Hand-over note after the visit to the toy distributor.

They want a radio-controlled toy quadcopter with propeller guards, for beginners of about ten and up who fly in living rooms and, on calm days, in gardens. It is a cheap product, and shelf price decides the sale. Plan for 100,000 a year.

What they need:
- It lies in a carton tray 360 x 360 mm and 65 mm deep. The buyer may finish the assembly with the small cross-head screwdriver in the box.
- No more than 130 g ready to fly.
- Six minutes of lively flying on a charge. With the cell at its nominal 3.7 V it must still lift 1.4 times its own weight.
- It works with their 2.4 GHz hand controller, out to 30 m.
- Their USB charging lead suits a single 3.7 V lithium cell with a BT2.0 plug. The cell is charged outside the craft and changed without tools.
- It lands on lawns: 40 mm clear under the body.
- A light brush against a flat wall, from any side, must not reach the blades. Beginners will also drop it from about 1 m onto hard floors.
- No opening wider than 3 mm may lead to the moving parts inside the body.
- If a rotor is held, or the signal is lost, all motors stop within one second.
- Lights that show from below at dusk, and a warning when the cell runs low.
- Whatever breaks in a crash outside the body must be replaceable at home with the same screwdriver, and left and right must not get mixed up.
- Use at 5 to 35 °C in damp air, but not in rain.

Processes and suppliers are open.

The designer's answer:

**What six minutes and 130 g ask of the rotors**

I add up the pieces at just under 115 g. That is over the 100 g I aimed at, and I use 115 g for every load. Each rotor then carries 29 g in a hover, and 1.4 times the weight is 161 g for all four.

Small propellers directly on the motors would be the simplest drive. Hover power rises as the propeller shrinks. From 135 mm to 55 mm it grows 135/55 = 2.45 times, less the 13% that gears lose. A hover of 3.3 A becomes 3.3 x 2.45 x 0.87 = 7.0 A, and a 0.5 Ah cell lasts 4.3 minutes. So I take 135 mm propellers. At the tray's limit about 156 mm would fit, but six minutes doesn't need it and the tray would have no slack.

At 5,400 rpm one propeller lifts 0.17 x 1.225 x 90² x 0.135⁴ = 0.56 N, so four lift about 230 g. Hover needs 5,400 x √(115/230), about 3,800 rpm.

**Seven to one, in a 29 mm pod**

Full throttle takes 8 mN m at the propeller. A cheap 8.1 mm coreless brushed motor stalls at 4.8 mN m, so it cannot give that directly. Through 7:1 it gives 8/(7 x 0.87) = 1.3 mN m and draws about 2.3 A. At 5:1 the same torque would draw 2.3 x 7/5 = 3.2 A, over the 3 A rating of the motor's plug, and the propeller would run faster still. Brushless motors need a six-transistor bridge each; these need one transistor.

The pair has 9 and 63 teeth of module 0.3, with centres 10.8 mm apart. Module 0.4 would make the wheel 25.6 mm across, where the pod is about 23 mm wide inside. A stalled motor puts 4.8/1.35 = 3.6 N on a tooth, or 3.6/(2.2 x 0.3 x 0.3) = 18 MPa; acetal yields at about 60 MPa and damp PA6 at about 40.

One PA6 carrier holds the motor and two oiled bronze bushes, so the gear centres do not depend on how the shells close. The bushes span 22.5 mm over their ends. With 0.05 mm of clearance the blade tip rocks 0.05 x 67.5/22.5 = 0.15 mm. Lift pulls the wheel's hub and a steel washer up against the lower bush. A collar on the 2 mm stainless shaft rests on the upper bush when the craft stands.

**Guards that leave the inner side open**

Full rings are the obvious fence. The rotors stand 156 mm apart along each side, and rings of 79 mm radius would overlap. I guard only the outer side. Each rail spans about 60 degrees to either side of its arm and stands at least 10 mm outside the blade tips. The four together meet a flat wall first from any direction. The rail's top lies 22 to 25 mm above the shells' seam and the tips run at about 30 mm, so two forked struts can pass under the blades.

**Legs that come off for the carton**

With legs on, the craft is 104.5 mm high, far over the tray's 65 mm. Each leg is therefore a separate piece with two pegs and one screw. Without them the height is 53.5 mm. The seam stands 72 mm above the floor, and the lowest point, the door's hinge, hangs 21 mm below the seam. That leaves 51 mm over the grass.

**Shells**

Two PP shells part in one level plane. Walls are 0.8 mm, which PP fills, and it bends in a crash where a stiffer resin cracks. ABS at the same thickness would weigh 1.05/0.905 = 1.16 times as much. The lower shell carries drives, board, cell and legs; the upper one carries the guards and is held by ten screws from below. Two slots over each motor let heat out. Under each wheel is a grille of 1.6 mm slots, and a closed cap covers the pinion.

**A cell that comes out by hand**

The cell is a 500 mAh pouch of 43 x 25 x 8 mm. It tucks behind a strap at the front of a belly bay, with a rib behind it. Plug and socket lie loose behind the cell and lift out, so fingers can part them. The door closes with a moulded spring latch. It hangs on a 1.4 mm cross-head screw with a smooth shank, because a pressed pin would need a punch. The screw is reached from the left with the front left leg off. Its axis passes the bay's rim at 1.6 mm and the underside of the arm at 4.1 mm. The driver in the box therefore gets a shank of at most 3 mm and a handle of at most 8 mm, and is 70 mm long, so that its end stands out past the arm.

**Board, leads and stopping**

A 40 x 36 mm board on four posts carries controller, motion sensor, radio and four motor transistors. The aerial is a 30 mm wire, close to a quarter of the 125 mm wavelength. The slide switch is rated 0.5 A and cannot carry the motors' 9 A, so it feeds only the regulator; with it off, the transistors are held shut. The controller limits each motor's mean current to 3 A and stops all four after 0.5 s at that limit. Full throttle would draw 4 x 2.3 = 9.2 A, slightly over the cell plug's 9 A rating, so the controller also holds the craft's total below 9 A. That costs about 2% of the lift on a full cell. This cut spares a motor at its own 3 A limit, so a rotor held there still stops all four. Four held at once draw 12 A until then, and the plug takes 15 A at peak.

Two leads run along each arm to the motor and two to a 3 mm lamp behind a lens. Forks on the lower shell hold them below the seam, clear of the bosses that come down from above. They end in keyed plugs on the board.

**Making 100,000 a year**

All plastic pieces are injection moulded, and at this volume the moulds spread thinly. Shells and carrier part in flat planes. Guards, legs and propellers need parting faces that follow their curves, and the lower shell, door, leg and propeller each need a side core. The propeller shafts are headed from wire, in two kinds that differ only in the height of their cross hole. Motors, bushes, washers, screws, plugs, switch, lamps and cell are bought.

**Putting it together, and mending it**

Lenses, lamps and switch go into the lower shell, then the four finished drives, then the board with its plugs. The upper shell closes it. Guards, propellers, cell, door and legs follow from outside. Propellers, guards, legs and door each come off with cross-head screws. A guard's ring closes round the shaft, so its propeller comes off first. A small pip marks clockwise propellers and their pods. A pip alone would not keep a wrong propeller off, so the cross hole of clockwise hubs and shafts lies 2 mm lower. The shaft's hole is 1.3 mm wide, and a screw through the wrong hub meets solid steel. That holds only while the hub sits down on the shaft's collar: lifted 2 mm, a clockwise propeller takes its screw on an anticlockwise shaft. Both cross holes must therefore go back to one height, and the clockwise collar's flats and their pocket in the hub must lie a quarter turn round. A wrong hub then has its hole crosswise, or stands on the collar with its hole at least 1 mm too high.

**Verdict on each target**

- Tray: met, 318 x 318 x 53.5 mm with the legs off.
- Mass: met by estimate, just under 115 g; to be weighed.
- Six minutes: to be tested; 0.5 Ah at 17 W/3.7 V = 4.6 A gives 6.5 minutes, but only if the cell gives its full capacity. Held at full throttle it lasts 3.3. Below 0.46 Ah, likely at 5 °C, the six minutes are missed, and cell and bay must grow.
- Lift: met by estimate, 190 g at 3.7 V, or 1.65 times the weight.
- Hand controller and 30 m range: to be tested, once the buyer has given its radio protocol.
- Charging lead and cell change: met, BT2.0 plug and no tools.
- Ground clearance: met, 51 mm.
- Wall: met in geometry for a light touch. A hard bump bends the guard into the blades. That stays open: the push that closes the 10 mm gap must be worked out, and the struts thickened if a brush reaches it.
- 1 m drop: to be tested, also at 5 °C, where PP needs an impact grade.
- Openings to moving parts: met, under 2 mm at the grille's outer face. The blades themselves stay open above, below and inward; whether toy safety rules allow that must be settled.
- Stop within a second: missed at low throttle. A held rotor stops all four after 0.5 s at the 3 A limit, but below 3/7.8 = 38% pulse width a stalled motor never reaches it. The tripping current must therefore fall with the pulse width, to values found on held and free rotors. The model below doesn't have this, and it holds up the release. Rotors without brakes also take time to run down, which must be worked out; whatever exceeds the remaining 0.5 s must come off the delay before the cut. Signal loss is to be tested.
- Lights and low-cell warning: lamps fitted, flashing left to firmware; to be tested.
- Home repair: met for guards, legs and battery door. They come off with the driver in the box, the door after the front left leg, and guards and legs fit any arm. Propellers come off as easily, but a clockwise one lifted 2 mm can be screwed to an anticlockwise shaft: missed until the clockwise flats lie a quarter turn round and the cross holes at one height. The model below doesn't have this either, and it too holds up the release. A bent shaft, pressed into its wheel inside the body, can only be changed with its whole drive, once legs, propellers and the ten shell screws are out. Drives of either hand fit every pod, so they must be keyed to their own, or the shaft be shown to outlast the blades.
- Damp and 35 °C: the bush seats' least press is 0.1 - 0.035 = 0.065 mm, and damp and heat take about 0.03; what creep leaves, there and in the pinion's grip, must be worked out. Motor heat is to be tested, as each winding sheds 2.3² x 0.44 = 2.3 W at full throttle, which may need a time limit.
- Price: not costed; that must be done before release.

One more weak spot: the cell's protection circuit is the only fuse. The board must get one too, which isn't in the model yet.

design.py (build123d, millimetres) builds the pieces and their assembly, and ends with product, the parts list, where each made piece names the folder of its shop programs. Its other words: bodies: what moves as one, the first standing still; joins: how the copies of a body hold; joints: a tree, each at 0 in the pose drawn; after: joints that move first; holds_by: the pair that keeps a setting, or hand, or load; lifted: off the floor for this move; stops: copies that meet at the end of a range; couples: gears, screws, belts and cables; cables: drawn only; order: each copy with the way it comes from, and how far; show: about six seconds of the product at work; limbs: a latch, tab or flap that bends as part of its piece; yearly: how many are made in a year; spec: the ratings, loads, sizes and flows of such a product; turn: leaves its place by turning; drives: what moves each axis; balances: it walks, flies, swims or balances; tolerances: datums, sizes and fits that matter, by piece. Part 1 of 2:

FILE: design.py
"""LH-X16 toy quadcopter: two moulded shells, four geared rotors with guards, four legs."""

import math
from bisect import bisect
from functools import cache
from itertools import accumulate

from build123d import *


# Shells, door and board are drawn with X forward, Y left and Z up from the seam of the shells.
# What belongs to an arm is drawn with X outward from its rotor axis, at the same heights.
SEAM_HEIGHT = 72
HEADING = 225
ROTOR_DIAGONAL = 220
ARM_ANGLE = 40  # between an arm and the long axis
CORNERS = [(1, 1), (1, -1), (-1, -1), (-1, 1)]  # ahead, left
ROTORS = ["front left", "front right", "rear right", "rear left"]
SENSES = [-1, 1, -1, 1]  # 1 is anticlockwise from above
BLADE_ANGLES = [126, -37, 120, 248]
WALL = 0.8
RIB = 0.7
DRAFT = 1
RIB_DRAFT = 0.6
SHUT_OFF = 3  # draft where steel shuts on steel
PAST = 0.3  # a room runs so far past the seam
PRESS = 0.05  # interference of a press fit in plastics
STANDING = (Align.CENTER, Align.CENTER, Align.MIN)

# Lofted bodies, as rows of: x, y from, y to, z from, z to, fullness of the section (above, below).
FUSELAGE = [
    (-48, -20, 20, -9, 13, (2.3, 2.6)),
    (-32, -25.5, 25.5, -15, 21, (2.1, 3)),
    (-16, -29, 29, -16, 25, (2, 3)),
    (0, -30, 30, -16, 26, (1.9, 3)),
    (14, -29, 29, -16, 24, (1.9, 3)),
    (26, -26, 26, -15, 20.5, (1.9, 3)),
    (37, -20, 20, -13, 15.5, (2, 2.6)),
    (48, -9, 9, -8, 8.5, (2, 2.2)),
]
FUSELAGE_ENDS = (9, 4)  # depth of the rounding at tail and nose
CANOPY_BLEND = 8
# A wing is the front and the rear arm of one side with the waist between them; these are its rows ahead of the waist.
WING = [
    (0, 2, 38, -14, 11, (2.3, 2.6)),
    (10, 2, 40, -14, 11, (2.3, 2.6)),
    (20, 3, 44.5, -14, 10.5, (2.3, 2.6)),
    (30, 9, 50.5, -14, 9.5, (2.3, 2.6)),
    (39, 22, 57, -13.5, 8.5, (2.3, 2.6)),
    (49, 39, 64.5, -12.5, 7, (2.4, 2.6)),
    (59, 50.5, 72.5, -11.5, 5.5, (2.4, 2.6)),
    (68, 59.5, 80, -11, 5, (2.4, 2.6)),
    (77, 68, 87, -11, 5, (2.4, 2.6)),
]
TAIL = [(-62, -5.5, 5.5, -4, 6.5, (2.3, 2.4)), (-46, -8.5, 8.5, -6, 11.5, (2.3, 2.4)), (-30, -11, 11, -7, 16, (2.3, 2.4))]
TAIL_END = 6
FIN = [(-50, 15, 21.5, -3, 7, (2.3, 2.4)), (-38, 12, 23, -5, 11, (2.3, 2.4)), (-24, 9, 22, -6, 13, (2.3, 2.4))]
FIN_END = 4
MOTOR_HUMP = [
    (-29, -4, 4, -7, 3, (2.4, 2.6)),
    (-21, -6.5, 6.5, -10.5, 7.3, (2.6, 2.8)),
    (-15, -7.3, 7.3, -12.4, 10.2, (2.9, 3)),
    (-9, -7.4, 7.4, -12.5, 10.4, (2.9, 3)),
    (-6.5, -7, 7, -12.5, 10.2, (2.7, 3)),
    (-2, -6, 6, -12, 9.5, (2.4, 3)),
]

# Pods: outlines as (radius, z).
POD_R = 14.5
POD_DOME = [(POD_R, 0), (13.8, 3.8), (11.6, 7.2), (8.2, 9.9), (4.6, 11.6)]
POD_BOWL = [(POD_R, 0), (14.3, -6), (13.6, -10.6), (11.9, -13.3), (8.5, -14.5)]
NECK_TOP = 13.6
NECK_BORE = 5.8
VENT = (9, 1.6)
VENT_AT = (-14, 2.3)
# A grille under the gear, too narrow for a finger: its outer slots run out over the edge of the bowl.
GRILLE_SLOT, GRILLE_PITCH, GRILLE_R = 1.6, 30, (5.5, 13)
GRILLE_OUTER_SLOTS = 2  # on each side
GRILLE_INNER_SLOTS, GRILLE_INNER_R = 3, 10.5
PINION_CAP = (6.6, -15.3, 1.8)  # shuts in the pinion and the motor's shaft: diameter, underside, edge radius
MARK = (1.8, 0.3)  # a pip under the clockwise blades and under their pods
MARK_R = 12

# Screws for plastics and their bosses
SCREW = (1.4, 6, 2.7, 1.15)  # thread, length, head, head height
LEG_SCREW = (1.4, 7, 2.7, 1.3)
LEG_SCREW_FLANGE = (4, 0.4)
HUB_SCREW = (1.2, 6, 2.3, 1)
PILOT_D = 1.1
PILOT_DEPTH = 6
PILOT_MOUTH_D, PILOT_DRAFT = 1.15, 0.55  # in the upper shell, where the pilots run on to the skin
CLEAR_D = 1.6
BOSS_D = 2.8
WELL_D = 3.1  # takes the head
WELL_FLOOR = 0.8
BOSS_Z = -1  # where the bosses of the two shells meet
BODY_SCREWS = [(43, 0), (-52, 0)]
ARM_SCREW_X = -50
CARRIER_SCREW_X = -22
GUARD_SCREW_X = 12
SPRUE_X, SPRUE_D = 28, 1.5  # the upper shell is fed from inside, which keeps the gate off the canopy
# Thin blades under the upper shell back what a hand or a knock would push out of its seat
BACKING_LENGTH, BACKING_GAP = 2.4, 0.2
# Forks on the lower shell grip the leads below the seam, clear of all that the upper shell brings down
MOTOR_LEAD, THIN_LEAD, CELL_LEAD, AERIAL_LEAD = 0.8, 0.55, 1.3, 1.1  # over the insulation
LEAD_BEND = 3.1  # least radius, in diameters
FORK_GRIP, FORK_DEPTH, FORK_PRONG = 0.1, 2.6, 1.2
POD_FORK = (-27, 4.3, -2)  # x, y and top; this one takes the motor's leads
ARM_FORK = (ARM_SCREW_X, 4.4, -5)  # on both sides of the screw's well: motor leads on one, lamp leads on the other
CELL_FORK = (-24.5, 3.5, -3.5)
AERIAL_FORK = (36, 6, -3)
# Ribs on the lower shell end in tabs that locate the upper one
RIB_DEPTH = 1.8
TAB_HEIGHT = 1.4
TAB_PLAY = 0.3
WING_TABS = [(12, 2), (45, 2), (52, 1)]  # x, and 1 for the inner or 2 for the outer rim
POD_TAB_ANGLE = 60

# Guard: centre lines of one half.
GUARD_ROOT = (7.6, 10.3, 4.6)
GUARD_OUTER_KNEE = (54, 34.5, 14)
GUARD_INNER_KNEE = (63, 27.5, 13.5)
GUARD_CORNER = (81, 25, 20.5)
GUARD_JOINT = (57.5, 55.5, 20.5)
GUARD_BALL = (40.5, 69, 23)
RAIL_SECTION = (2.2, 3)
RAIL_BEND = 10
STRUT_ROOT_SECTIONS = ((3.2, 4.6), (2.6, 4.2))  # width and height; outer, inner
STRUT_TIP_SECTIONS = ((1.8, 2.2), (1.8, 2.3))
STRUT_BEND = 6
BALL_D = 4.4
KNOB_D = 3.8  # at the outer knees
COLLAR = [(15.3, 5), (12.7, 7.7), (9, 10.7), (6, 12.6)]
COLLAR_FOOT = (15.1, 3.4)
COLLAR_HALF_ANGLE = 105
COLLAR_RING_R = 6.4
COLLAR_PLAY = 0.1
GUARD_SEAT_Z = 4.6
GUARD_BOSS_D = 5
GUARD_SCREW_Z = 5.9  # under the head

# Propeller that turns anticlockwise, as rows of: radius, trailing edge, leading edge, z on the blade's axis, slope of the chord, thickness.
BLADE = [
    (0, -4.4, 4.4, 31.3, 0, 2.4),
    (6, -5, 4.5, 30.9, 0.24, 2),
    (14, -9.5, 5.2, 30, 0.39, 1.4),
    (23, -16, 5.6, 29.6, 0.42, 1.1),
    (28, -15.7, 5.6, 29.6, 0.41, 1),
    (45, -11.5, 5.3, 29.9, 0.35, 0.9),
    (62, -7, 4.8, 30.3, 0.29, 0.8),
    (66, -5.4, 3.8, 30.4, 0.28, 0.8),
    (67.5, -2.8, 1.4, 30.4, 0.28, 0.8),
]
BLADE_CAMBER = 0.008  # drop per square of the distance from the blade's axis
BLADE_EDGE, BLADE_NOSE = 0.7, 0.25  # thickness of the edges, and depth of their rounding
BLADE_SECTIONS = 67
HUB_D = 6.8
HUB_FOOT = 14.8
HUB_PLAY = 0.1
HUB_SCREW_Z = {1: 20, -1: 18}  # cross screw through hub and shaft, by the rotor's sense: a wrong propeller takes no screw while it sits on the collar
HUB_SCREW_SEAT = 2.5
HUB_PILOT_D = 1
HUB_WELL_D = 2.6
HUB_DIMPLE = (3.2, 0.6)  # round the gate, in the top of the hub
HUB_GATE_D = 1.2

# Leg, as rows of: z, half width, inner edge, outer face. All four follow their arms.
LEG_TOP = -15
PEG_X = -75
LEG = [(-73, 8, -34, -20), (-69, 7.5, -34.5, -22), (-64, 5, -36, -28.5), (-58, 4.5, -38.5, -32), (-45, 5.2, -46, -39), (-32, 6, -56, -47), (-22, 6.6, -66, -53.5), (-14, 7, -76.5, -60)]
LEG_FULLNESS = 2.8
LEG_WALL = 0.8
LEG_PLATE = 1.1
LEG_ROOT = 1.5  # plate under the screw
LEG_SCREW_X = -70.5
LEG_SPINE = 0.7  # rib along the middle of the channel
LEG_RIBS = (-30, -44, -58)
PEG_D = 2.5
PEG_PLAY = 0.15
PEG_Y = 3.4
PEG_LENGTH = 4.5
PEG_SOCKET = 2.9  # depth
LEG_PAD = (20, 15, 4)  # seat under the arm: length, width, corner
LEG_PAD_X = -68.5

# Rotor drive: one spur stage, 7 to 1
MODULE = 0.3
PINION_TEETH = 9
GEAR_TEETH = 63
PRESSURE_ANGLE = 20
SHIFT = 0.5
PINION_ADDENDUM, GEAR_ADDENDUM = 0.85, 1
BACKLASH = 0.06
MOTOR_X = -MODULE * (PINION_TEETH + GEAR_TEETH) / 2
MOTOR_D, MOTOR_LENGTH, MOTOR_SHAFT_D, MOTOR_SHAFT_OUT = 8.1, 16.7, 1, 4.9
MOTOR_NOSE = (2.2, 0.5)
MOTOR_Z = -9
MOTOR_PLAY, MOTOR_PRESS = 0.2, 0.3  # in the cup, and at its three ribs, for a can of 8.1 +-0.1
PINION_Z, PINION_FACE = -12.7, 3
PINION_BORE_LIMITS = [-0.04, 0.02]  # the grip on the motor's smooth shaft carries the drive
GEAR_Z, GEAR_FACE = -12.4, 2.2
GEAR_RIM_D = 15.8
GEAR_WEB = 1
GEAR_HUB_D, GEAR_HUB_LENGTH = 4.4, 3.8
GEAR_HOLE_D, GEAR_HOLE_R = 3.8, 5.1
SHAFT_D, SHAFT_LENGTH = 2, 35
SHAFT_SEAT_D = 1.7  # knurled for the gear, and thin enough to pass the bushes
SHAFT_COLLAR_D, SHAFT_COLLAR_FLATS, SHAFT_COLLAR_Z = 3.4, 2.3, (14.6, 16.1)  # rests on the upper bush; the hub stops on it, and its flats line up the cross holes
SHAFT_CHAMFER = 0.3
SHAFT_HOLE_D = 1.3
WASHER = (2.2, 5, 0.3)  # ISO 7089 M2
BUSH_BORE, BUSH_D, BUSH_LENGTH, BUSH_FLANGE_D, BUSH_FLANGE = 2.05, 4, 3, 5, 0.6
BUSH_SEAT = BUSH_LENGTH - BUSH_FLANGE + 0.2
BUSH_PRESS, BUSH_SEAT_LIMITS = 0.1, [-0.035, 0.035]  # the seats stay tight when the carrier is damp and warm
TUBE_Z = (-7.5, 13.8)
TUBE_D, TUBE_BORE = 6, 3.7
PLATE_Z, PLATE_TOP = -7, -6  # of the carrier's plate
CUP_Z = (-9.7, 0)
CUP_LEDGE_D = 5
CARRIER_PIN_Y, CARRIER_PIN_D = 11.4, 1.4
CARRIER_WING, CARRIER_TAIL = 3.2, 4.8
CARRIER_POST_Y = 7.6

# Lamp and lens under each arm
LENS_X = -36
LENS = (12, 6.6)
LENS_Z = (-12.9, -8.8)  # face, underside of the flange
LENS_FLANGE = 0.9
LAMP_D = 3
LAMP_Z = -6.5
LAMP_LEGS = (2.5, 4)  # apart, long

# Battery bay and door
BELLY_Z = -18
HINGE_X, KNUCKLE_R, KNUCKLE_WIDTH = 27, 1.9, 8
HINGE_Z = BELLY_Z + WALL - KNUCKLE_R
HINGE_SCREW = (1.4, 16, 2.7, 1.15)
HINGE_SHANK = 12.2  # its smooth part, which ends at the far lug
DOOR_SWING = 202  # until it lies against the nose
DOOR_PLAY = 0.2
DOOR_GAP = 3  # between the hinge's axis and the door's plate
SPINE_X = (-27, 15)  # where the door's hollow spine starts, and where it has its full depth
BAY_X = (-37, 24.65)
BAY_WIDTH, BAY_TOP = 27.2, -7.9
ROOF_WINDOW, ROOF_BAR = (17, 23), 4
REBATE = 0.8
RIM = 1.1
LATCH_WIDTH, LATCH_WALL, LATCH_TOP = 10, 1.4, -7
LATCH_LEDGE_Z = -16.6
LATCH_SPREAD = 1
LATCH_BARB = 0.9
LATCH_SWING = 10
CELL = (43, 25, 8)  # 752540 pouch with its protection circuit, at its largest
CELL_X, CELL_Z = 2.3, -16.3
CELL_STRAP_X = 19.6  # the front of the cell is tucked in over a cross strap
CELL_STOP = (12, 2.4, 0.6)  # rib behind the cell: width, depth, play
# The cell's plug and socket hang on their leads, and lie loose behind the cell.
CELL_CONNECTOR = (6.4, 3.4)  # BT2.0: width, height
CELL_CONNECTOR_GRIP, CELL_CONNECTOR_NOSE, CELL_CONNECTOR_PITCH = 7, 4, 2.6
CELL_CONNECTOR_X = -24.7
LEAD_WINDOW, LEAD_WINDOW_Y = (7.6, 4.8), 10.2  # in the roof of the bay; the socket passes through it
SWITCH = (8.6, 3.7, 3.6)  # SS12D00 slide switch
SWITCH_AT = (-8, -22.5, -12.6)
SWITCH_TRAVEL, SWITCH_KNOB, SWITCH_PITCH, SWITCH_PIN = 2, (1.5, 4), 2.5, 3.5

# Flight board and its sockets
BOARD = (40, 36, 0.8)
BOARD_Z = -1
BOARD_CORNER = 2.5
BOARD_HOLE_AT, BOARD_HOLE_D = (17.2, 15.2), 1.7
EH = dict(pitch=2.5, size=(7.5, 3.8, 6), offset=0.3, hole=1, pin=0.64, wall=0.5, head=2)  # JST EH
PICO = dict(pitch=1.25, size=(4.25, 3.2, 4.2), offset=-0.45, hole=0.5, pin=0.3, wall=0.4, head=1.2)  # Molex PicoBlade
MOTOR_SOCKET_AT = (10.2, 15.2)
LAMP_SOCKET_AT = (2.9, 14.9)
SWITCH_SOCKET_AT = (-14.8, -3.4)
CELL_PADS = [(-13.7, 5.1), (-17.6, 7.5)]  # minus, plus
CELL_PAD_HOLE = 1.2
ANTENNA_PAD, ANTENNA_HOLE = (18.2, 4), 0.7


def slope(degrees):
    return math.tan(math.radians(degrees))


def section(x, y0, y1, z0, z1, n, mid, lean_rate, side):
    """Half an outline across X, above (side 1) or below (side -1) its widest line at mid; it leans in by lean_rate, the draft."""
    y, half = (y0 + y1) / 2, (y1 - y0) / 2
    high, power = (z1 - mid, n[0]) if side > 0 else (z0 - mid, n[1])
    lean = min(lean_rate * abs(high), 0.6 * half)
    turns = [k * math.pi / 400 for k in range(401)]
    rise = [math.sin(t) ** (2 / power) if 0 < k < 400 else 0 for k, t in enumerate(turns)]
    fine = [Vector(x, y + (half - lean * r) * math.copysign(abs(math.cos(t)) ** (2 / power), math.cos(t)), mid + high * r) for t, r in zip(turns, rise)]
    run = [0, *accumulate((b - a).length for a, b in zip(fine, fine[1:]))]
    spots = [(bisect(run, s := run[-1] * k / 12) - 1, s) for k in range(1, 12)]
    points = [fine[0], *(fine[i] + (fine[i + 1] - fine[i]) * ((s - run[i]) / (run[i + 1] - run[i])) for i, s in spots), fine[-1]]
    ways = [Vector(0, -lean, way * high).normalized() * (run[-1] / 12) for way in (1, -1)]
    return Wire([Edge.make_spline(points, ways, parameters=list(range(13)), scale=False), Edge.make_line((x, y0, mid), (x, y1, mid))])


def even(rows, count):
    """Rows of numbers at even steps, on curves that pass through the given ones and never overshoot them."""
    steps = [math.hypot(b[0] - a[0], max(abs(v - u) for u, v in zip(a[1:5], b[1:5]))) for a, b in zip(rows, rows[1:])]
    rates = [[(v - u) / h for u, v in zip(a, b)] for a, b, h in zip(rows, rows[1:], steps)]
    slopes = [rates[0], *([2 * p * q / (p + q) if p * q > 0 else 0 for p, q in zip(a, b)] for a, b in zip(rates, rates[1:])), rates[-1]]
    out = []
    for i in range(count):
        s, k = i * sum(steps) / (count - 1), 0
        while k < len(steps) - 1 and s > steps[k]:
            s, k = s - steps[k], k + 1
        t, h = s / steps[k], steps[k]
        out.append([(1 + 2 * t) * (1 - t) ** 2 * a + t * (1 - t) ** 2 * h * p + t * t * (3 - 2 * t) * b + t * t * (t - 1) * h * q for a, b, p, q in zip(rows[k], rows[k + 1], slopes[k], slopes[k + 1])])
    return out


def row_at(rows, x):
    k = min(max(bisect([r[0] for r in rows], x) - 1, 0), len(rows) - 2)
    t = (x - rows[k][0]) / (rows[k + 1][0] - rows[k][0])
    return [a + (b - a) * t for a, b in zip(rows[k], rows[k + 1])]


def dome(rows, tip, depth):
    """Rows that round the body off over depth from its tip."""
    out = []
    for f in (0.2, 0.3, 0.4, 0.5, 0.6, 0.7, 0.8, 0.87, 0.93, 0.97, 0.99, 1):
        x, y0, y1, z0, z1, *rest = row_at(rows, tip + depth * (1 - math.sqrt(1 - f * f)))
        y = (y0 + y1) / 2
        out.append((x, y + (y0 - y) * f, y + (y1 - y) * f, z0 * f, z1 * f, *rest))
    return out


def laid(rows, wall=0):
    """Close rows of x, y0, y1, z0, z1, fullness above and below, widest line; with wall, those of the room behind it."""
    fine = even([(*r[:5], *r[5], r[6] if len(r) > 6 else 0) for r in rows], 81)
    near = zip([fine[0], *fine], [*fine[1:], fine[-1]])
    return [(r[0], *(r[i] + (wall if i % 2 else -wall) * math.hypot(1, (b[i] - a[i]) / (b[0] - a[0])) for i in range(1, 5)), *r[5:]) for r, (a, b) in zip(fine, near)]


def body(rows, side, wall=0, start=0, end=0, count=20, at=Plane.XY):
    """A smooth half body along X through rows; start and end close it with a dome so deep.
    With wall: the room inside it, which runs a little past the widest line and past an open end."""
    fine, past = laid(rows, wall), PAST * bool(wall)
    first = dome(fine, rows[0][0] + wall, start - wall) if start else [row_at(fine, rows[0][0] - past)]
    last = dome(fine, rows[-1][0] - wall, wall - end)[::-1] if end else [row_at(fine, rows[-1][0] + past)]
    rows = even([*first, *(r for r in fine if first[-1][0] + 0.5 < r[0] < last[0][0] - 0.5), *last], count)
    near = zip([rows[0], *rows], [*rows[1:], rows[-1]])
    steep = [min(math.hypot(1, max(abs(b[1] - a[1]), abs(b[2] - a[2])) / (b[0] - a[0])), 4) for a, b in near]
    return Solid.make_loft([at * section(*r[:5], r[5:7], r[7] - side * past, slope(1.5 * DRAFT) * s, side) for r, s in zip(rows, steep)])


def rod(points, first, last, bend, count):
    """An oval bar along a line with rounded bends; first and last are its (width, height) at the ends."""
    with BuildLine() as line:
        FilletPolyline(*points, radius=bend)
    path, ovals = line.wire(), []
    for k in range(count):
        f = k / (count - 1)
        way = path % f
        width, height = (a + (b - a) * min(1.3 * f, 1) for a, b in zip(first, last))
        ovals.append(Wire([Edge.make_ellipse(height / 2, width / 2, Plane(path @ f, x_dir=way.cross(Vector(0, 0, 1)).cross(way), z_dir=way))]))
    return Solid.make_loft(ovals)


def other_side(point):
    return (point[0], -point[1], point[2])


def arm_place(ahead, left):
    """The rotor axis and direction of an arm; ahead and left are 1 or -1."""
    reach = ROTOR_DIAGONAL / 2 * math.cos(math.radians(45))
    return Pos(ahead * reach, left * reach) * Rot(0, 0, left * (ARM_ANGLE if ahead > 0 else 180 - ARM_ANGLE))


ARMS = [arm_place(*corner) for corner in CORNERS]


def outline_inset(points, wall):
    """A (radius, z) outline that starts at the seam, moved inward by wall."""
    way = 1 if points[-1][1] > 0 else -1
    moved = []
    for k, (r, z) in enumerate(points):
        a, b = Vector(points[max(k - 1, 0)]), Vector(points[min(k + 1, len(points) - 1)])
        along = (b - a).normalized()
        moved.append((r - way * wall * along.Y, z + way * wall * along.X))
    return [(points[0][0] - wall, 0), *moved[1:]]


@cache
def pod(side, wall=0):
    """The dome (side 1) or bowl (side -1) of a pod; with wall, the room in it."""
    points = outline_inset(POD_DOME if side > 0 else POD_BOWL, wall)
    (rim_r, _), (last_r, last_z) = points[0], points[-1]
    base = -side * PAST if wall > 0 else 0
    with BuildPart() as half:
        with BuildSketch(Plane.XZ):
            with BuildLine():
                Spline(*points, tangents=[(-slope(2 * DRAFT), side), (-1, 0.45 if side > 0 else -0.1)])
                neck = [(last_r - 0.15, NECK_TOP), (0, NECK_TOP)] if side > 0 and wall <= 0 else [(0, last_z)]
                Polyline(points[-1], *neck, (0, base), *([(rim_r + PAST * slope(2 * DRAFT), base)] if base else []), points[0])
            make_face()
        revolve(axis=Axis.Z)
    return half.part


def across(rows, left):
    """The rows of the left side (left 1), or their mirror image (-1)."""
    return [(x, *sorted((left * y0, left * y1)), *rest) for x, y0, y1, *rest in rows]


WING_ROWS = [(-x, *rest) for x, *rest in WING[:0:-1]] + WING


def peg(d, z0, z1, draft=0, x=0, y=0):
    """A round peg, boss or hole that is d across at z0, and widens by draft on its way to z1."""
    plane = Plane((x, y, z0), z_dir=(0, 0, math.copysign(1, z1 - z0)))
    length = abs(z1 - z0)
    return Solid.make_cone(d / 2, d / 2 + length * slope(draft), length, plane) if draft else Solid.make_cylinder(d / 2, length, plane)


def block(xs, ys, z0, z1, draft=0, corner=0):
    """A block or pocket that spans xs and ys at z0, and widens by draft on its way to z1."""
    more = max(abs(z1 - z0) * slope(draft), 0)
    length, width = xs[1] - xs[0] + 2 * more, ys[1] - ys[0] + 2 * more
    wide, narrow = (z1, z0) if draft > 0 else (z0, z1)
    with BuildPart() as part:
        with BuildSketch():
            RectangleRounded(length, width, corner + more) if corner else Rectangle(length, width)
        extrude(amount=abs(z1 - z0), taper=abs(draft))
    return Pos(sum(xs) / 2, sum(ys) / 2, wide) * Rot(180 * (narrow < wide), 0, 0) * part.part.solid()


def span(size, middle=0):
    return (middle - size / 2, middle + size / 2)


def oval(size, x, z0, z1, draft=0, more=0):
    """A block with nearly half-round ends."""
    length, width = size[0] + 2 * more, size[1] + 2 * more
    return block(span(length, x), span(width), z0, z1, draft, 0.45 * size[1] + more)


def on_arms(shapes):
    return [arm * shape for arm in ARMS for shape in shapes]


@cache
def skin(side, wall=0):
    """The outside of the upper (side 1) or lower (side -1) shell; with wall, the room in it."""
    with BuildPart() as half:
        add(body(FUSELAGE, side, wall, *FUSELAGE_ENDS, count=32))
        add([body(across(WING_ROWS, left), side, wall, count=33) for left in (1, -1)])
        if side > 0:
            valleys = [e for e in half.edges() if (e @ 0.5).Z > WING[0][4] / 2 and abs((e @ 0.5).X) < FUSELAGE[-1][0] / 2]
            fillet(valleys, CANOPY_BLEND + wall)
        add(body(TAIL, side, wall, TAIL_END))
        add([body(across(FIN, left), side, wall, FIN_END) for left in (1, -1)])
        add(on_arms([pod(side, wall).fuse(body(MOTOR_HUMP, side, wall))]))
        if side < 0:
            d, z, edge = PINION_CAP
            cap = peg(d - 2 * wall, z + wall, PINION_Z + PINION_FACE, 10, MOTOR_X)
            add(on_arms([cap.fillet(edge - wall, cap.edges().group_by(Axis.Z)[0])]))
            length, width, corner = LEG_PAD
            add(on_arms([block(span(length - 2 * wall, LEG_PAD_X), span(width - 2 * wall), LEG_TOP + wall, LEG_TOP / 2, 8, corner - wall)]))
    return half.part


# ---------------------------------------------------------------- shells

WELL_OUTSIDE = WELL_D + 2 * RIB
# Each screw of the shells: x, y, the top of its well and the foot of its boss. In the pods the carrier lies between the two.
SHELL_SCREWS = [(x, y, BOSS_Z, BOSS_Z) for x, y in BODY_SCREWS]
SHELL_SCREWS += [(*tuple((arm * Pos(x, 0)).position)[:2], *zs) for x, *zs in ((ARM_SCREW_X, BOSS_Z, BOSS_Z), (CARRIER_SCREW_X, PLATE_Z, PLATE_TOP)) for arm in ARMS]
BOARD_SCREWS = [(ahead * BOARD_HOLE_AT[0], left * BOARD_HOLE_AT[1]) for ahead, left in CORNERS]
MOTOR_SIDES = [-ahead * left for ahead, left in CORNERS]  # the side of each arm along which its motor's leads run
CROWN_Z = max(row[4] for row in FUSELAGE)
DOOR_Z = BELLY_Z + WALL  # inner face of the door
BAY_ROOF = BAY_TOP + WALL
LAMP_BACK = LAMP_Z + 1
POST_FOOT = SWITCH_AT[2] + SWITCH[2] + BACKING_GAP  # the lowest point of the upper shell


def backing(x, y, z, turn=0, length=BACKING_LENGTH):
    """A blade that hangs from the upper shell down to z; it lies along X unless turned."""
    return Pos(x, y) * Rot(0, 0, turn) * block(span(length), span(RIB), z, CROWN_Z, RIB_DRAFT)


def sprue_stub(foot=POST_FOOT):
    """One cone from the nozzle to the canopy, widest at the canopy, so that it is drawn out with the shell."""
    return peg(SPRUE_D - 2 * (POST_FOOT - foot) * slope(RIB_DRAFT), foot, CROWN_Z, RIB_DRAFT, SPRUE_X)


@cache
def upper_posts():
    """The screw bosses, cored up to the skin, the stub of the sprue, and the blades over switch, carriers, lenses and motors."""
    bosses = [peg(BOSS_D, z, CROWN_Z, RIB_DRAFT, x, y) - peg(PILOT_MOUTH_D, z, CROWN_Z, -PILOT_DRAFT, x, y) for x, y, _, z in SHELL_SCREWS]
    switch = backing(SWITCH_AT[0] - (SWITCH[0] - RIB) / 2, SWITCH_AT[1], POST_FOOT, 90, SWITCH[1])
    carrier = [backing(0, way * CARRIER_POST_Y, PLATE_TOP) for way in (1, -1)]
    lens = backing(LENS_X + (LENS[0] + WALL) / 2, 0, LENS_Z[1] + LENS_FLANGE + BACKING_GAP, 90)
    motor = backing(MOTOR_X, 0, MOTOR_Z + MOTOR_LENGTH + 2 * BACKING_GAP)
    return [*bosses, sprue_stub(), switch, *on_arms([*carrier, lens, motor])]


@cache
def upper_overhang():
    """What the upper shell has below the seam."""
    return [post.split(Plane.XY, Keep.BOTTOM) for post in upper_posts() if post.bounding_box().min.Z < 0]


@cache
def upper_room():
    with BuildPart() as room:
        add(skin(1, WALL))
        add(upper_posts(), mode=Mode.SUBTRACT)
        seat = peg(GUARD_BOSS_D + 2 * (COLLAR_PLAY + WALL), GUARD_SEAT_Z - WALL, NECK_TOP, SHUT_OFF, GUARD_SCREW_X)
        boss = block((GUARD_SCREW_X - BOSS_D / 2, POD_R + BOSS_D / 2), span(BOSS_D), PAST, GUARD_SEAT_Z, DRAFT, 0.4 * BOSS_D)
        add(on_arms([seat + boss]), mode=Mode.SUBTRACT)
    return room.part


@cache
def upper_outside():
    with BuildPart() as outside:
        add(skin(1))
        neck = peg(NECK_BORE, NECK_TOP - 5, NECK_TOP + 1)
        vents = [Pos(0, way * VENT_AT[1]) * oval(VENT, VENT_AT[0], 5.5, NECK_TOP, DRAFT) for way in (1, -1)]
        seat = peg(GUARD_BOSS_D + 2 * COLLAR_PLAY, GUARD_SEAT_Z, NECK_TOP, SHUT_OFF, GUARD_SCREW_X) + peg(PILOT_D, PAST / 2, NECK_TOP, 0, GUARD_SCREW_X)
        add(on_arms([neck, *vents, seat]), mode=Mode.SUBTRACT)
    return outside.part


def make_upper_shell():
    with BuildPart() as shell:
        add(upper_outside())
        add(upper_room(), mode=Mode.SUBTRACT)
        add(upper_overhang())
    return shell.part


def rib_places():
    """On the inner rim of the lower shell, with X pointing into the room."""
    rows, places = laid(WING_ROWS, WALL), []
    for x, rim in WING_TABS:
        y, rise = row_at(rows, x)[rim], row_at(rows, x + 0.5)[rim] - row_at(rows, x - 0.5)[rim]
        inward = 1 if rim == 1 else -1
        places += [Pos(ahead * x, left * y) * Rot(0, 0, math.degrees(math.atan2(left * inward, -ahead * inward * rise))) for ahead, left in CORNERS]
    return places + on_arms([Rot(0, 0, way * POD_TAB_ANGLE) * Pos(POD_R - WALL, 0) * Rot(0, 0, 180) for way in (1, -1)])


@cache
def lower_overhang():
    """What the lower shell has above the seam."""
    tab = block((TAB_PLAY, RIB_DEPTH), span(RIB), 0, TAB_HEIGHT)
    return [place * tab.chamfer(0.4, None, [tab.edges().filter_by(Axis.Y).group_by(Axis.Z)[-1].sort_by(Axis.X)[0]]) for place in rib_places()]


def bay(more=0):
    """The battery bay; with more, the outside of its walls."""
    return block((BAY_X[0] - more, BAY_X[1] + more), span(BAY_WIDTH + 2 * more), BELLY_Z, BAY_TOP + more, -SHUT_OFF)


def hinge_bore():
    """Clearance in the left lug, where the screw goes in, and a pilot in the right one."""
    reach = HINGE_SCREW[1] / 2 + 1
    return Pos(HINGE_X, 0, HINGE_Z) * Rot(-90, 0, 0) * (peg(CLEAR_D, 0, reach) + peg(PILOT_D, -reach, reach))


def fork(x, ys, top, foot, slots, thickness=RIB):
    """A rib that spans ys, with a slot for each (y, width of the leads); the slot is a little narrower than they are, and has a flared mouth."""
    with BuildPart() as rib:
        add(block(span(thickness, x), ys, top, foot, RIB_DRAFT))
        with BuildSketch(Plane.YZ.offset(x)):
            for y, width in slots:
                half = (width - FORK_GRIP) / 2
                side = [(half, top - FORK_DEPTH), (half, top - 0.7), (half + 0.4, top)]
                Polygon(*[(y + u, z) for u, z in side], *[(y - u, z) for u, z in side[::-1]], align=None)
        extrude(amount=thickness, both=True, mode=Mode.SUBTRACT)
    return rib.part


def lead_forks(under):
    """Two in each arm, one on the bay's roof that takes the pull on the cell's socket, and one for the aerial."""
    forks = []
    for arm, side in zip(ARMS, MOTOR_SIDES):
        x, y, top = POD_FORK
        forks.append(arm * fork(x, sorted((side * (y - MOTOR_LEAD - FORK_PRONG), side * 2 * y)), top, under, [(side * y, 2 * MOTOR_LEAD)]))
        x, y, top = ARM_FORK
        forks.append(arm * fork(x, span(2 * (y + MOTOR_LEAD + FORK_PRONG)), top, under, [(side * y, 2 * MOTOR_LEAD), (-side * y, 2 * THIN_LEAD)]))
    x, y, top = CELL_FORK
    forks.append(fork(x, span(2 * (CELL_LEAD + FORK_PRONG), y), top, BAY_TOP, [(y, 2 * CELL_LEAD)], FORK_PRONG))
    x, y, top = AERIAL_FORK
    return forks + [fork(x, span(AERIAL_LEAD + 2 * FORK_PRONG, y), top, under, [(y, AERIAL_LEAD)])]


def grille_slots(under):
    slots = []
    for k in range(GRILLE_OUTER_SLOTS + GRILLE_INNER_SLOTS):
        start, end = GRILLE_R[0], GRILLE_R[1] if k < GRILLE_OUTER_SLOTS else GRILLE_INNER_R
        slot = oval((end - start, GRILLE_SLOT), (start + end) / 2, GEAR_Z + GEAR_FACE + 1, under, DRAFT)
        slots += [Rot(0, 0, way * (k + 0.5) * GRILLE_PITCH) * slot for way in (1, -1)]
    return slots


@cache
def lower_room():
    under = BELLY_Z - 1
    with BuildPart() as room:
        add(skin(-1, WALL))
        # Walls of the bay; over the strap they stand upright, so that the cell meets no step.
        add(bay(WALL), mode=Mode.SUBTRACT)
        add(block((CELL_STRAP_X - 3, BAY_X[1] + WALL / 2), span(BAY_WIDTH + 2 * WALL + 0.2), BAY_ROOF, under, RIB_DRAFT), mode=Mode.SUBTRACT)
        # Openings down to the strap under the cell and to the ledge of the latch.
        over_strap = block((CELL_X, CELL_X + CELL[0] / 2 + 0.15), span(BAY_WIDTH - 0.1), CELL_Z, PLATE_TOP, RIB_DRAFT)
        add(over_strap & block((CELL_STRAP_X, HINGE_X), span(2 * BAY_WIDTH), CELL_Z, PLATE_TOP, SHUT_OFF))
        add(block((BAY_X[0] - LATCH_BARB - 0.5, BAY_X[0] + 7), span(LATCH_WIDTH + 0.8), LATCH_LEDGE_Z, PLATE_TOP, SHUT_OFF))
        add(lead_forks(under), mode=Mode.SUBTRACT)
        # Screw wells, the board's posts and the pocket of the switch.
        add([peg(WELL_OUTSIDE, z, under, DRAFT, x, y) for x, y, z, _ in SHELL_SCREWS], mode=Mode.SUBTRACT)
        add([peg(BOSS_D, BOARD_Z, under, RIB_DRAFT, x, y) - peg(PILOT_D, BOARD_Z, BOARD_Z - PILOT_DEPTH, 0, x, y) for x, y in BOARD_SCREWS], mode=Mode.SUBTRACT)
        sizes = [span(size - PRESS, at) for size, at in zip(SWITCH[:2], SWITCH_AT)]
        pocket = block(*[(a - WALL, b + WALL) for a, b in sizes], SWITCH_AT[2] + 3, under, DRAFT)
        add(pocket - block(*sizes, SWITCH_AT[2], 0), mode=Mode.SUBTRACT)
        # In each arm: sockets and a ribbed boss for the leg, the seat of the lens, and two ledges with pins for the carrier.
        sockets = [peg(PEG_D + 2 * WALL, LEG_TOP + PEG_SOCKET, under, DRAFT, PEG_X, way * PEG_Y) for way in (1, -1)]
        sockets += [peg(BOSS_D, LEG_TOP + PILOT_DEPTH, under, DRAFT, LEG_SCREW_X), block(span(RIB, LEG_SCREW_X), span(LEG_PAD[1]), LEG_TOP + PILOT_DEPTH - 2, under, RIB_DRAFT)]
        ledge = block(span(CARRIER_PIN_D + 0.2), (CARRIER_PIN_Y - 1, POD_R + 1), PLATE_Z, under, RIB_DRAFT) + peg(CARRIER_PIN_D, PLATE_Z, PLATE_TOP + 0.8, 0, 0, CARRIER_PIN_Y)
        add(on_arms([*sockets, oval(LENS, LENS_X, LENS_Z[1], under, DRAFT, WALL), ledge, Rot(0, 0, 180) * ledge]), mode=Mode.SUBTRACT)
        add([place * block((-2 * WALL, RIB_DEPTH), span(RIB), 0, under, RIB_DRAFT) for place in rib_places()], mode=Mode.SUBTRACT)
    return room.part


@cache
def lower_outside():
    under = BELLY_Z - 1
    with BuildPart() as outside:
        add(skin(-1))
        # The rim round the bay, and the lugs of the hinge.
        add(block((BAY_X[0] - 2.4, BAY_X[1] + RIM), span(BAY_WIDTH + 2 * (REBATE + RIM)), BELLY_Z, -10, 6, 1.5))
        lug = block(span(2 * KNUCKLE_R, HINGE_X), (KNUCKLE_WIDTH / 2 + DOOR_PLAY + 0.05, HINGE_SCREW[1] / 2), HINGE_Z - KNUCKLE_R, -12, RIB_DRAFT)
        lug = lug.fillet(1, lug.edges().filter_by(Axis.Y).group_by(Axis.Z)[0])
        add([lug, lug.mirror(Plane.XZ)])
        # The rib behind the cell leans back, which leads a long cell in.
        with BuildPart(mode=Mode.PRIVATE) as stop:
            face, depth = CELL_X - CELL[0] / 2 - CELL_STOP[2], CELL_STOP[1]
            with BuildSketch(Plane.XZ):
                Polygon((face, BAY_ROOF), (face, BAY_TOP - depth / 2), (face - 0.6, BAY_TOP - depth), (face - 1.2, BAY_TOP - depth), (face - 1.3, BAY_ROOF), align=None)
            extrude(amount=CELL_STOP[0] / 2, both=True)
        strap = block((CELL_STRAP_X + 0.1, HINGE_X), span(2 * BAY_WIDTH), CELL_Z - WALL, BAY_ROOF, SHUT_OFF)
        add(bay().cut(stop.part, strap), mode=Mode.SUBTRACT)
        add(block(BAY_X, span(BAY_WIDTH + 2 * REBATE), BELLY_Z, DOOR_Z, -SHUT_OFF), mode=Mode.SUBTRACT)
        add(block((BAY_X[1] - 1, HINGE_X), span(KNUCKLE_WIDTH + 2 * DOOR_PLAY - 0.05), BELLY_Z, DOOR_Z + 2 * DOOR_PLAY, -RIB_DRAFT), mode=Mode.SUBTRACT)
        # Windows in the roof of the bay, and openings for the leads of the cell's socket, the switch and the screws.
        add([block(span(ROOF_WINDOW[0], CELL_X + way * (ROOF_WINDOW[0] + ROOF_BAR) / 2), span(ROOF_WINDOW[1]), BAY_ROOF + 0.5, BAY_TOP - 1, SHUT_OFF, 2) for way in (1, -1)], mode=Mode.SUBTRACT)
        add(block(span(LEAD_WINDOW[0], CELL_CONNECTOR_X), span(LEAD_WINDOW[1], LEAD_WINDOW_Y), BAY_ROOF + 0.5, BAY_TOP - 1, SHUT_OFF, 1), mode=Mode.SUBTRACT)
        add(block(span(SWITCH_KNOB[0] + SWITCH_TRAVEL + 0.8, SWITCH_AT[0]), span(SWITCH_KNOB[0] + 0.6, SWITCH_AT[1]), SWITCH_AT[2] + 0.5, under, SHUT_OFF), mode=Mode.SUBTRACT)
        add([peg(WELL_D, z - WELL_FLOOR, under, DRAFT, x, y) + peg(CLEAR_D, z + 0.5, under, 0, x, y) for x, y, z, _ in SHELL_SCREWS], mode=Mode.SUBTRACT)
        # In each arm: holes for the leg's pegs and screw and for the lens, and the grille under the gear.
        holes = [peg(PEG_D + PEG_PLAY, LEG_TOP + PEG_SOCKET + 0.5, under, 0, PEG_X, way * PEG_Y) for way in (1, -1)]
        holes.append(peg(PILOT_D, LEG_TOP + PILOT_DEPTH + 0.5, under, 0, LEG_SCREW_X))
        add(on_arms([*holes, oval(LENS, LENS_X, LENS_Z[1] + 0.5, under, 0, -PRESS / 2), *grille_slots(under)]), mode=Mode.SUBTRACT)
        floor = POD_BOWL[-1][1]
        add([arm * peg(MARK[0], floor - MARK[1], floor + MARK[1], 15) for arm, sense in zip(ARMS, SENSES) if sense < 0])
    return outside.part


def make_lower_shell():
    with BuildPart() as shell:
        add(lower_outside())
        add(lower_room(), mode=Mode.SUBTRACT)
        add(hinge_bore(), mode=Mode.SUBTRACT)
        add(lower_overhang())
    return shell.part


LATCH_R = WALL + LATCH_WALL
LATCH_BEND = (BAY_X[0] + 0.4 + LATCH_SPREAD + LATCH_R, LATCH_TOP - LATCH_R)  # centre of the bend of the latch's U
LATCH_FOOT = BELLY_Z - 1.4
BARB_Z = LATCH_LEDGE_Z + DOOR_PLAY


def latch_outline(radius, toe):
    """The U of the latch, seen from the side: a half round with two legs that spread toward the door. Under the barb the outer leg leans by toe."""
    (x, z), reach = LATCH_BEND, radius + LATCH_SPREAD
    with BuildSketch(Plane.XZ) as outline:
        with BuildLine():
            ThreePointArc((x - radius, z), (x, z + radius), (x + radius, z))
            Polyline((x + radius, z), (x + reach, LATCH_FOOT), (x - reach + toe, LATCH_FOOT), (x - reach, BARB_Z), (x - radius, z))
        make_face()
    return outline.sketch


def latch_gap():
    with BuildPart() as gap:
        extrude(latch_outline(WALL, -0.03), amount=LATCH_WIDTH, both=True)
        add(block((2 * BAY_X[0], 0), span(LATCH_WIDTH + 1.6), LATCH_FOOT, LATCH_TOP, -SHUT_OFF), mode=Mode.INTERSECT)
    return gap.part


def knuckle_bore():
    return Solid.make_cylinder((HINGE_SCREW[0] + DOOR_PLAY) / 2, KNUCKLE_WIDTH + 2, Plane((HINGE_X, -KNUCKLE_WIDTH / 2 - 1, HINGE_Z), z_dir=(0, 1, 0)))


def door_spine(inset=0):
    """The ridge along the outside of the door that carries it to the knuckle; with inset, the channel in it."""
    low, end = HINGE_Z - KNUCKLE_R + inset, HINGE_X - inset * KNUCKLE_R / WALL
    with BuildPart() as spine:
        with BuildSketch(Plane.XZ):
            Polygon((SPINE_X[0], BELLY_Z + inset), (SPINE_X[1], low), (end, low), (end, DOOR_Z + inset), (SPINE_X[0], DOOR_Z + inset), align=None)
        extrude(amount=KNUCKLE_WIDTH / 2 - inset, both=True)
    return spine.part


def make_battery_door():
    with BuildPart() as door:
        # The latch: a U spring with a barb and a finger tab on its outer leg.
        extrude(latch_outline(LATCH_R, 0.03), amount=LATCH_WIDTH / 2, both=True)
        with BuildSketch(Plane.XZ):
            Polygon((BAY_X[0] + 1.2, BARB_Z), (BAY_X[0] + 1.2, BARB_Z + 4), (BAY_X[0] - LATCH_BARB, BARB_Z + 0.4), (BAY_X[0] - LATCH_BARB, BARB_Z), align=None)
        extrude(amount=LATCH_WIDTH / 2, both=True)
        add(block((2 * BAY_X[0], 0), span(LATCH_WIDTH), DOOR_Z, 0, -RIB_DRAFT) + block((2 * BAY_X[0], LATCH_BEND[0]), span(LATCH_WIDTH), DOOR_Z, LATCH_FOOT), mode=Mode.INTERSECT)
        with BuildSketch(Plane.XY.offset(BELLY_Z)):
            with Locations(((BAY_X[0] + DOOR_PLAY + HINGE_X - DOOR_GAP) / 2, 0)):
                RectangleRounded(HINGE_X - DOOR_GAP - BAY_X[0] - DOOR_PLAY, BAY_WIDTH + 2 * (REBATE - DOOR_PLAY), 0.6)
            with Locations((LATCH_BEND[0], 0)):
                Rectangle(LATCH_WIDTH, LATCH_WIDTH + 1.6, align=(Align.MAX, Align.CENTER), mode=Mode.SUBTRACT)
        extrude(amount=WALL)
        add(latch_gap(), mode=Mode.SUBTRACT)
        add(door_spine())
        add(door_spine(WALL), mode=Mode.SUBTRACT)
        with Locations((HINGE_X, 0, HINGE_Z)):
            Cylinder(KNUCKLE_R, KNUCKLE_WIDTH, rotation=(90, 0, 0))
        add(knuckle_bore(), mode=Mode.SUBTRACT)
    return door.part


def make_lens():
    face, flange = LENS_Z
    with BuildPart() as lens:
        add(oval(LENS, 0, flange, face))
        fillet(lens.edges().group_by(Axis.Z)[0], 1.5)
        add(oval(LENS, 0, flange, flange + LENS_FLANGE, 0, WALL))
        add(oval(LENS, 0, flange + LENS_FLANGE, face + 1, -DRAFT, -0.9), mode=Mode.SUBTRACT)
        add(peg(LAMP_D + 2.2, LAMP_Z, face + 0.9, DRAFT))
        add(peg(LAMP_D + 0.25, LAMP_Z, face + 1, -RIB_DRAFT), mode=Mode.SUBTRACT)
    return lens.part


# ---------------------------------------------------------------- guard, leg, propeller


def guard_well():
    return peg(WELL_D, GUARD_SCREW_Z, NECK_TOP, DRAFT, GUARD_SCREW_X)


def make_guard():
    with BuildPart() as guard:
        # The collar: a ring round the pod's neck, and a saddle over its outer shoulder.
        with BuildSketch(Plane.XZ.rotated((0, 0, 180))):
            with BuildLine():
                Spline(*COLLAR)
                Polyline(COLLAR[-1], (0, COLLAR[-1][1]), (0, COLLAR_FOOT[1]), COLLAR_FOOT, COLLAR[0])
            make_face()
        revolve(axis=Axis.Z)
        with BuildSketch():
            Polygon((0, 0), *(Vector(3 * POD_R, 0).rotate(Axis.Z, a) for a in (COLLAR_HALF_ANGLE, 180, -COLLAR_HALF_ANGLE)), align=None)
            Circle(COLLAR_RING_R, mode=Mode.SUBTRACT)
        extrude(amount=NECK_TOP, mode=Mode.SUBTRACT)
        # Two forked struts, and the rail with a ball at each end.
        forks = ([GUARD_ROOT, GUARD_OUTER_KNEE, GUARD_JOINT], [GUARD_ROOT, GUARD_INNER_KNEE, GUARD_CORNER])
        for points, root, tip in zip(forks, STRUT_ROOT_SECTIONS, STRUT_TIP_SECTIONS):
            add([rod(line, root, tip, STRUT_BEND, 28) for line in (points, [other_side(p) for p in points])])
        half_rail = [GUARD_BALL, GUARD_JOINT, GUARD_CORNER]
        add(rod(half_rail + [other_side(p) for p in half_rail[::-1]], RAIL_SECTION, RAIL_SECTION, RAIL_BEND, 58))
        with Locations(GUARD_BALL, other_side(GUARD_BALL)):
            Sphere(BALL_D / 2)
        with Locations(GUARD_OUTER_KNEE, other_side(GUARD_OUTER_KNEE)):
            Sphere(KNOB_D / 2)
        add(pod(1, -COLLAR_PLAY) - peg(GUARD_BOSS_D, GUARD_SEAT_Z, NECK_TOP, SHUT_OFF, GUARD_SCREW_X), mode=Mode.SUBTRACT)
        add([guard_well(), peg(CLEAR_D, 0, NECK_TOP, 0, GUARD_SCREW_X)], mode=Mode.SUBTRACT)
    return guard.part


LEG_ROWS = [(z, -half, half, inner - 5, outer, (LEG_FULLNESS, LEG_FULLNESS), inner) for z, half, inner, outer in LEG]
LEG_PLANE = Plane((0, 0, 0), x_dir=(0, 0, 1), z_dir=(1, 0, 0))


def leg_slab(x, z0, z1, draft):
    """A slab across the leg, from z0 to z1 at x, that thickens outward by draft."""
    reach = 20
    more = reach * slope(draft)
    with BuildPart() as slab:
        with BuildSketch(Plane.XZ):
            Polygon((x - reach, z0 + more), (x + reach, z0 - more), (x + reach, z1 + more), (x - reach, z1 - more), align=None)
        extrude(amount=reach, both=True)
    return slab.part


def leg_spine():
    """Follows the rim of the channel a little inside it, clear of the screw's driver."""
    reach, sections = 16, []
    for z in range(LEG_RIBS[-1], LEG_TOP + 3, 3):
        x = max(row_at(laid(LEG_ROWS), z)[7] + 0.6, LEG_SCREW_X + LEG_SCREW_FLANGE[0] / 2 + 0.5)
        thin, thick = LEG_SPINE / 2, LEG_SPINE / 2 + reach * slope(RIB_DRAFT)
        sections.append(Wire.make_polygon([(x, -thin, z), (x + reach, -thick, z), (x + reach, thick, z), (x, thin, z)]))
    return Solid.make_loft(sections)


def leg_hole():
    return peg(CLEAR_D, LEG_TOP - LEG_ROOT - 0.5, LEG_TOP + 1, 0, LEG_SCREW_X)


@cache
def leg_room():
    with BuildPart() as room:
        add(body(LEG_ROWS, 1, LEG_WALL, count=24, at=LEG_PLANE))
        add(leg_slab(LEG_SCREW_X + LEG_SCREW_FLANGE[0] / 2, LEG_TOP - LEG_ROOT, LEG_TOP + 5, RIB_DRAFT), mode=Mode.SUBTRACT)
        add(leg_spine(), mode=Mode.SUBTRACT)
        add(leg_slab(LEG[0][2], -SEAM_HEIGHT - 5, -SEAM_HEIGHT + LEG_PLATE, RIB_DRAFT), mode=Mode.SUBTRACT)
        add([leg_slab(row_at(laid(LEG_ROWS), z)[7], *span(0.8, z), RIB_DRAFT) for z in LEG_RIBS], mode=Mode.SUBTRACT)
    return room.part


@cache
def leg_outside():
    with BuildPart() as outside:
        add(body(LEG_ROWS, 1, count=24, at=LEG_PLANE))
        add(block((PEG_X - PEG_D / 2 - 0.5, PEG_X + PEG_D), span(2 * PEG_Y + PEG_D + 1), LEG_TOP - LEG_ROOT + 0.1, LEG_TOP + 0.5))
        add(leg_slab(PEG_X, LEG_TOP, LEG_TOP + 5, RIB_DRAFT) - block((PEG_X - 30, PEG_X), span(50), LEG_TOP - 1, LEG_TOP), mode=Mode.SUBTRACT)
        add(block((PEG_X - 5, PEG_X), span(20), LEG_TOP, LEG_TOP + 5), mode=Mode.SUBTRACT)
        add(leg_slab(LEG[0][2], -SEAM_HEIGHT - 5, -SEAM_HEIGHT, RIB_DRAFT), mode=Mode.SUBTRACT)
        with Locations(*[(PEG_X, way * PEG_Y, LEG_TOP - 0.5) for way in (1, -1)]):
            Cylinder(PEG_D / 2, PEG_LENGTH + 0.5, align=STANDING)
        chamfer(outside.edges().group_by(Axis.Z)[-1], 0.4)
    return outside.part


def make_leg():
    with BuildPart() as leg:
        add(leg_outside())
        add([leg_room(), leg_hole()], mode=Mode.SUBTRACT)
    return leg.part


HUB_TOP = BLADE[0][3] + BLADE[0][5] / 2


def blade_rows(hand):
    """The rows of both blades from tip to tip; hand is 1 for anticlockwise, -1 for clockwise."""
    one = [(x, *sorted((hand * y0, hand * y1)), z, hand * k, thick) for x, y0, y1, z, k, thick in BLADE]
    return even([(-x, -y1, -y0, z, -k, thick) for x, y0, y1, z, k, thick in one[:0:-1]] + one, BLADE_SECTIONS)

def blade_line(row, y0, y1, edge=0, middle=0):
    """The cambered chord of a row from y0 to y1, lifted by edge at its ends and by middle between them."""
    x, _, _, z, k, _ = row
    a, m, b = (Vector(x, y, z + k * y - BLADE_CAMBER * y * y + lift) for y, lift in ((y0, edge), ((y0 + y1) / 2, middle), (y1, edge)))
    return Edge.make_bezier(a, m * 2 - (a + b) / 2, b)


def hub_cross_hole(hand):
    """Well, clearance and pilot for the cross screw, which goes in from +Y."""
    steps = peg(HUB_WELL_D, HUB_SCREW_SEAT, HUB_D) + peg(SHAFT_HOLE_D + 0.1, 0, HUB_D) + peg(HUB_PILOT_D, -HUB_D / 2 - 0.5, HUB_D)
    return Pos(0, 0, HUB_SCREW_Z[hand]) * Rot(-90, 0, 0) * steps


def make_propeller(hand):
    foils = []
    for row in blade_rows(hand):
        top, bottom = (blade_line(row, row[1] + BLADE_NOSE, row[2] - BLADE_NOSE, way * BLADE_EDGE / 2, way * row[5] / 2) for way in (1, -1))
        tips = blade_line(row, row[1] - BLADE_NOSE, row[2] + BLADE_NOSE)
        foils.append(Wire([top, Edge.make_bezier(top @ 1, tips @ 1, bottom @ 1), bottom, Edge.make_bezier(bottom @ 0, tips @ 0, top @ 0)]))
    with BuildPart() as propeller:
        add(peg(HUB_D, HUB_FOOT, BLADE[0][3], RIB_DRAFT))
        floor = GEAR_Z + SHAFT_LENGTH + 5 * HUB_PLAY
        add([peg(SHAFT_D + HUB_PLAY, HUB_FOOT, floor), peg(SHAFT_D - 0.6, floor, BLADE[0][3] - 1.5, -DRAFT)], mode=Mode.SUBTRACT)
        # The pocket for the shaft's collar.
        add(block(span(SHAFT_COLLAR_D + 3 * HUB_PLAY), span(SHAFT_COLLAR_FLATS + HUB_PLAY), SHAFT_COLLAR_Z[1], HUB_FOOT, SHUT_OFF), mode=Mode.SUBTRACT)
        chamfer(propeller.edges().group_by(Axis.Z)[0], 0.3)
        add(Solid.make_loft(foils))
        add(hub_cross_hole(hand), mode=Mode.SUBTRACT)
        floor = HUB_TOP - HUB_DIMPLE[1]
        add(peg(HUB_DIMPLE[0], floor, HUB_TOP + 1, 10) - peg(HUB_GATE_D + 0.2, floor, HUB_TOP + 1, -10), mode=Mode.SUBTRACT)
        if hand < 0:
            *_, z, _, thick = row_at(BLADE, MARK_R)
            add([peg(MARK[0], z - thick / 2 - 2 * MARK[1], z, 15, way * MARK_R) for way in (1, -1)])
    return propeller.part


def make_propeller_cw():
    return make_propeller(-1)


def make_propeller_ccw():
    return make_propeller(1)


# ---------------------------------------------------------------- rotor drive


def gear_outline(teeth, shift, addendum):
    """Involute teeth, the first one on +X."""
    angle = math.radians(PRESSURE_ANGLE)
    pitch = MODULE * teeth / 2
    base, tip, root = pitch * math.cos(angle), pitch + MODULE * (addendum + shift), pitch - MODULE * (1.25 - shift)
    thickness = MODULE * (math.pi / 2 + 2 * shift * math.tan(angle)) - BACKLASH / 2

    def flank(r, tooth, way):
        roll = math.acos(min(base / r, 1))
        turn = 2 * math.pi * tooth / teeth + way * (thickness / (2 * pitch) + math.tan(angle) - angle - math.tan(roll) + roll)
        return (r * math.cos(turn), r * math.sin(turn))

    radii = [root + (tip - root) * k / 7 for k in range(8)]
    with BuildSketch() as outline:
        with BuildLine():
            for tooth in range(teeth):
                Spline(*[flank(r, tooth, -1) for r in radii])
                RadiusArc(flank(tip, tooth, -1), flank(tip, tooth, 1), -tip)
                Spline(*[flank(r, tooth, 1) for r in radii[::-1]])
                RadiusArc(flank(root, tooth, 1), flank(root, tooth + 1, -1), -root)
        make_face()
    return outline.sketch


def make_main_gear():
    with BuildPart() as gear:
        extrude(gear_outline(GEAR_TEETH, -SHIFT, GEAR_ADDENDUM), amount=GEAR_FACE)
        add(peg(GEAR_RIM_D, GEAR_WEB, GEAR_FACE, SHUT_OFF), mode=Mode.SUBTRACT)
        add(peg(GEAR_HUB_D, GEAR_HUB_LENGTH, GEAR_WEB, DRAFT))
        with PolarLocations(GEAR_HOLE_R, 6):
            Hole(GEAR_HOLE_D / 2)
        Hole((SHAFT_SEAT_D - PRESS) / 2)
    return gear.part


def make_pinion():
    with BuildPart() as pinion:
        extrude(gear_outline(PINION_TEETH, SHIFT, PINION_ADDENDUM), amount=PINION_FACE)
        with Locations((0, 0, PINION_FACE)):
            CounterSinkHole((MOTOR_SHAFT_D - PRESS) / 2, MOTOR_SHAFT_D / 2 + 0.2, counter_sink_angle=60)
    return pinion.part


def shaft_outline():
    """Radius and height, from the gear's end to the propeller's."""
    seat, r, collar, c = SHAFT_SEAT_D / 2, SHAFT_D / 2, SHAFT_COLLAR_D / 2, SHAFT_CHAMFER
    low, high = (z - GEAR_Z for z in SHAFT_COLLAR_Z)
    return [(0, 0), (seat - c, 0), (seat, c), (seat, GEAR_HUB_LENGTH), (r, GEAR_HUB_LENGTH), (r, low), (collar, low), (collar, high), (r, high), (r, SHAFT_LENGTH - c), (r - c, SHAFT_LENGTH), (0, SHAFT_LENGTH)]


def make_propeller_shaft(hand):
    # Its lower end is knurled for the gear, which stops on the step; drawn smooth
    with BuildPart() as shaft:
        with BuildSketch(Plane.XZ):
            Polygon(*shaft_outline(), align=None)
        revolve(axis=Axis.Z)
        Box(2 * SHAFT_COLLAR_D, SHAFT_COLLAR_FLATS, SHAFT_LENGTH, align=STANDING, mode=Mode.INTERSECT)
        with Locations((0, 0, HUB_SCREW_Z[hand] - GEAR_Z)):
            Cylinder(SHAFT_HOLE_D / 2, 2 * SHAFT_D, rotation=(90, 0, 0), mode=Mode.SUBTRACT)
    return shaft.part


def make_propeller_shaft_cw():
    return make_propeller_shaft(-1)


def make_propeller_shaft_ccw():
    return make_propeller_shaft(1)


def carrier_bores():
    """The shaft's bore with its two bush seats, and the motor's seat with three ribs that grip the can."""
    shaft = peg(TUBE_BORE, TUBE_Z[1], TUBE_Z[0], -RIB_DRAFT)
    for z, way in ((TUBE_Z[0], 1), (TUBE_Z[1], -1)):
        shaft += peg(BUSH_D - BUSH_PRESS, z, z + way * BUSH_SEAT) + peg(BUSH_D + 0.4, z, z + way * 0.5, -35)
    rib = peg(1, MOTOR_Z, CUP_Z[1] - 0.6, 0, (MOTOR_D - MOTOR_PRESS + 1) / 2)
    ribs = [Rot(0, 0, 60 + 120 * k) * rib.chamfer(0.35, None, rib.edges().group_by(Axis.Z)[-1]) for k in range(3)]
    motor = peg(MOTOR_D + MOTOR_PLAY, MOTOR_Z, CUP_Z[1], RIB_DRAFT).cut(*ribs) + peg(CUP_LEDGE_D, CUP_Z[0], MOTOR_Z)
    return [shaft, Pos(MOTOR_X, 0) * motor]
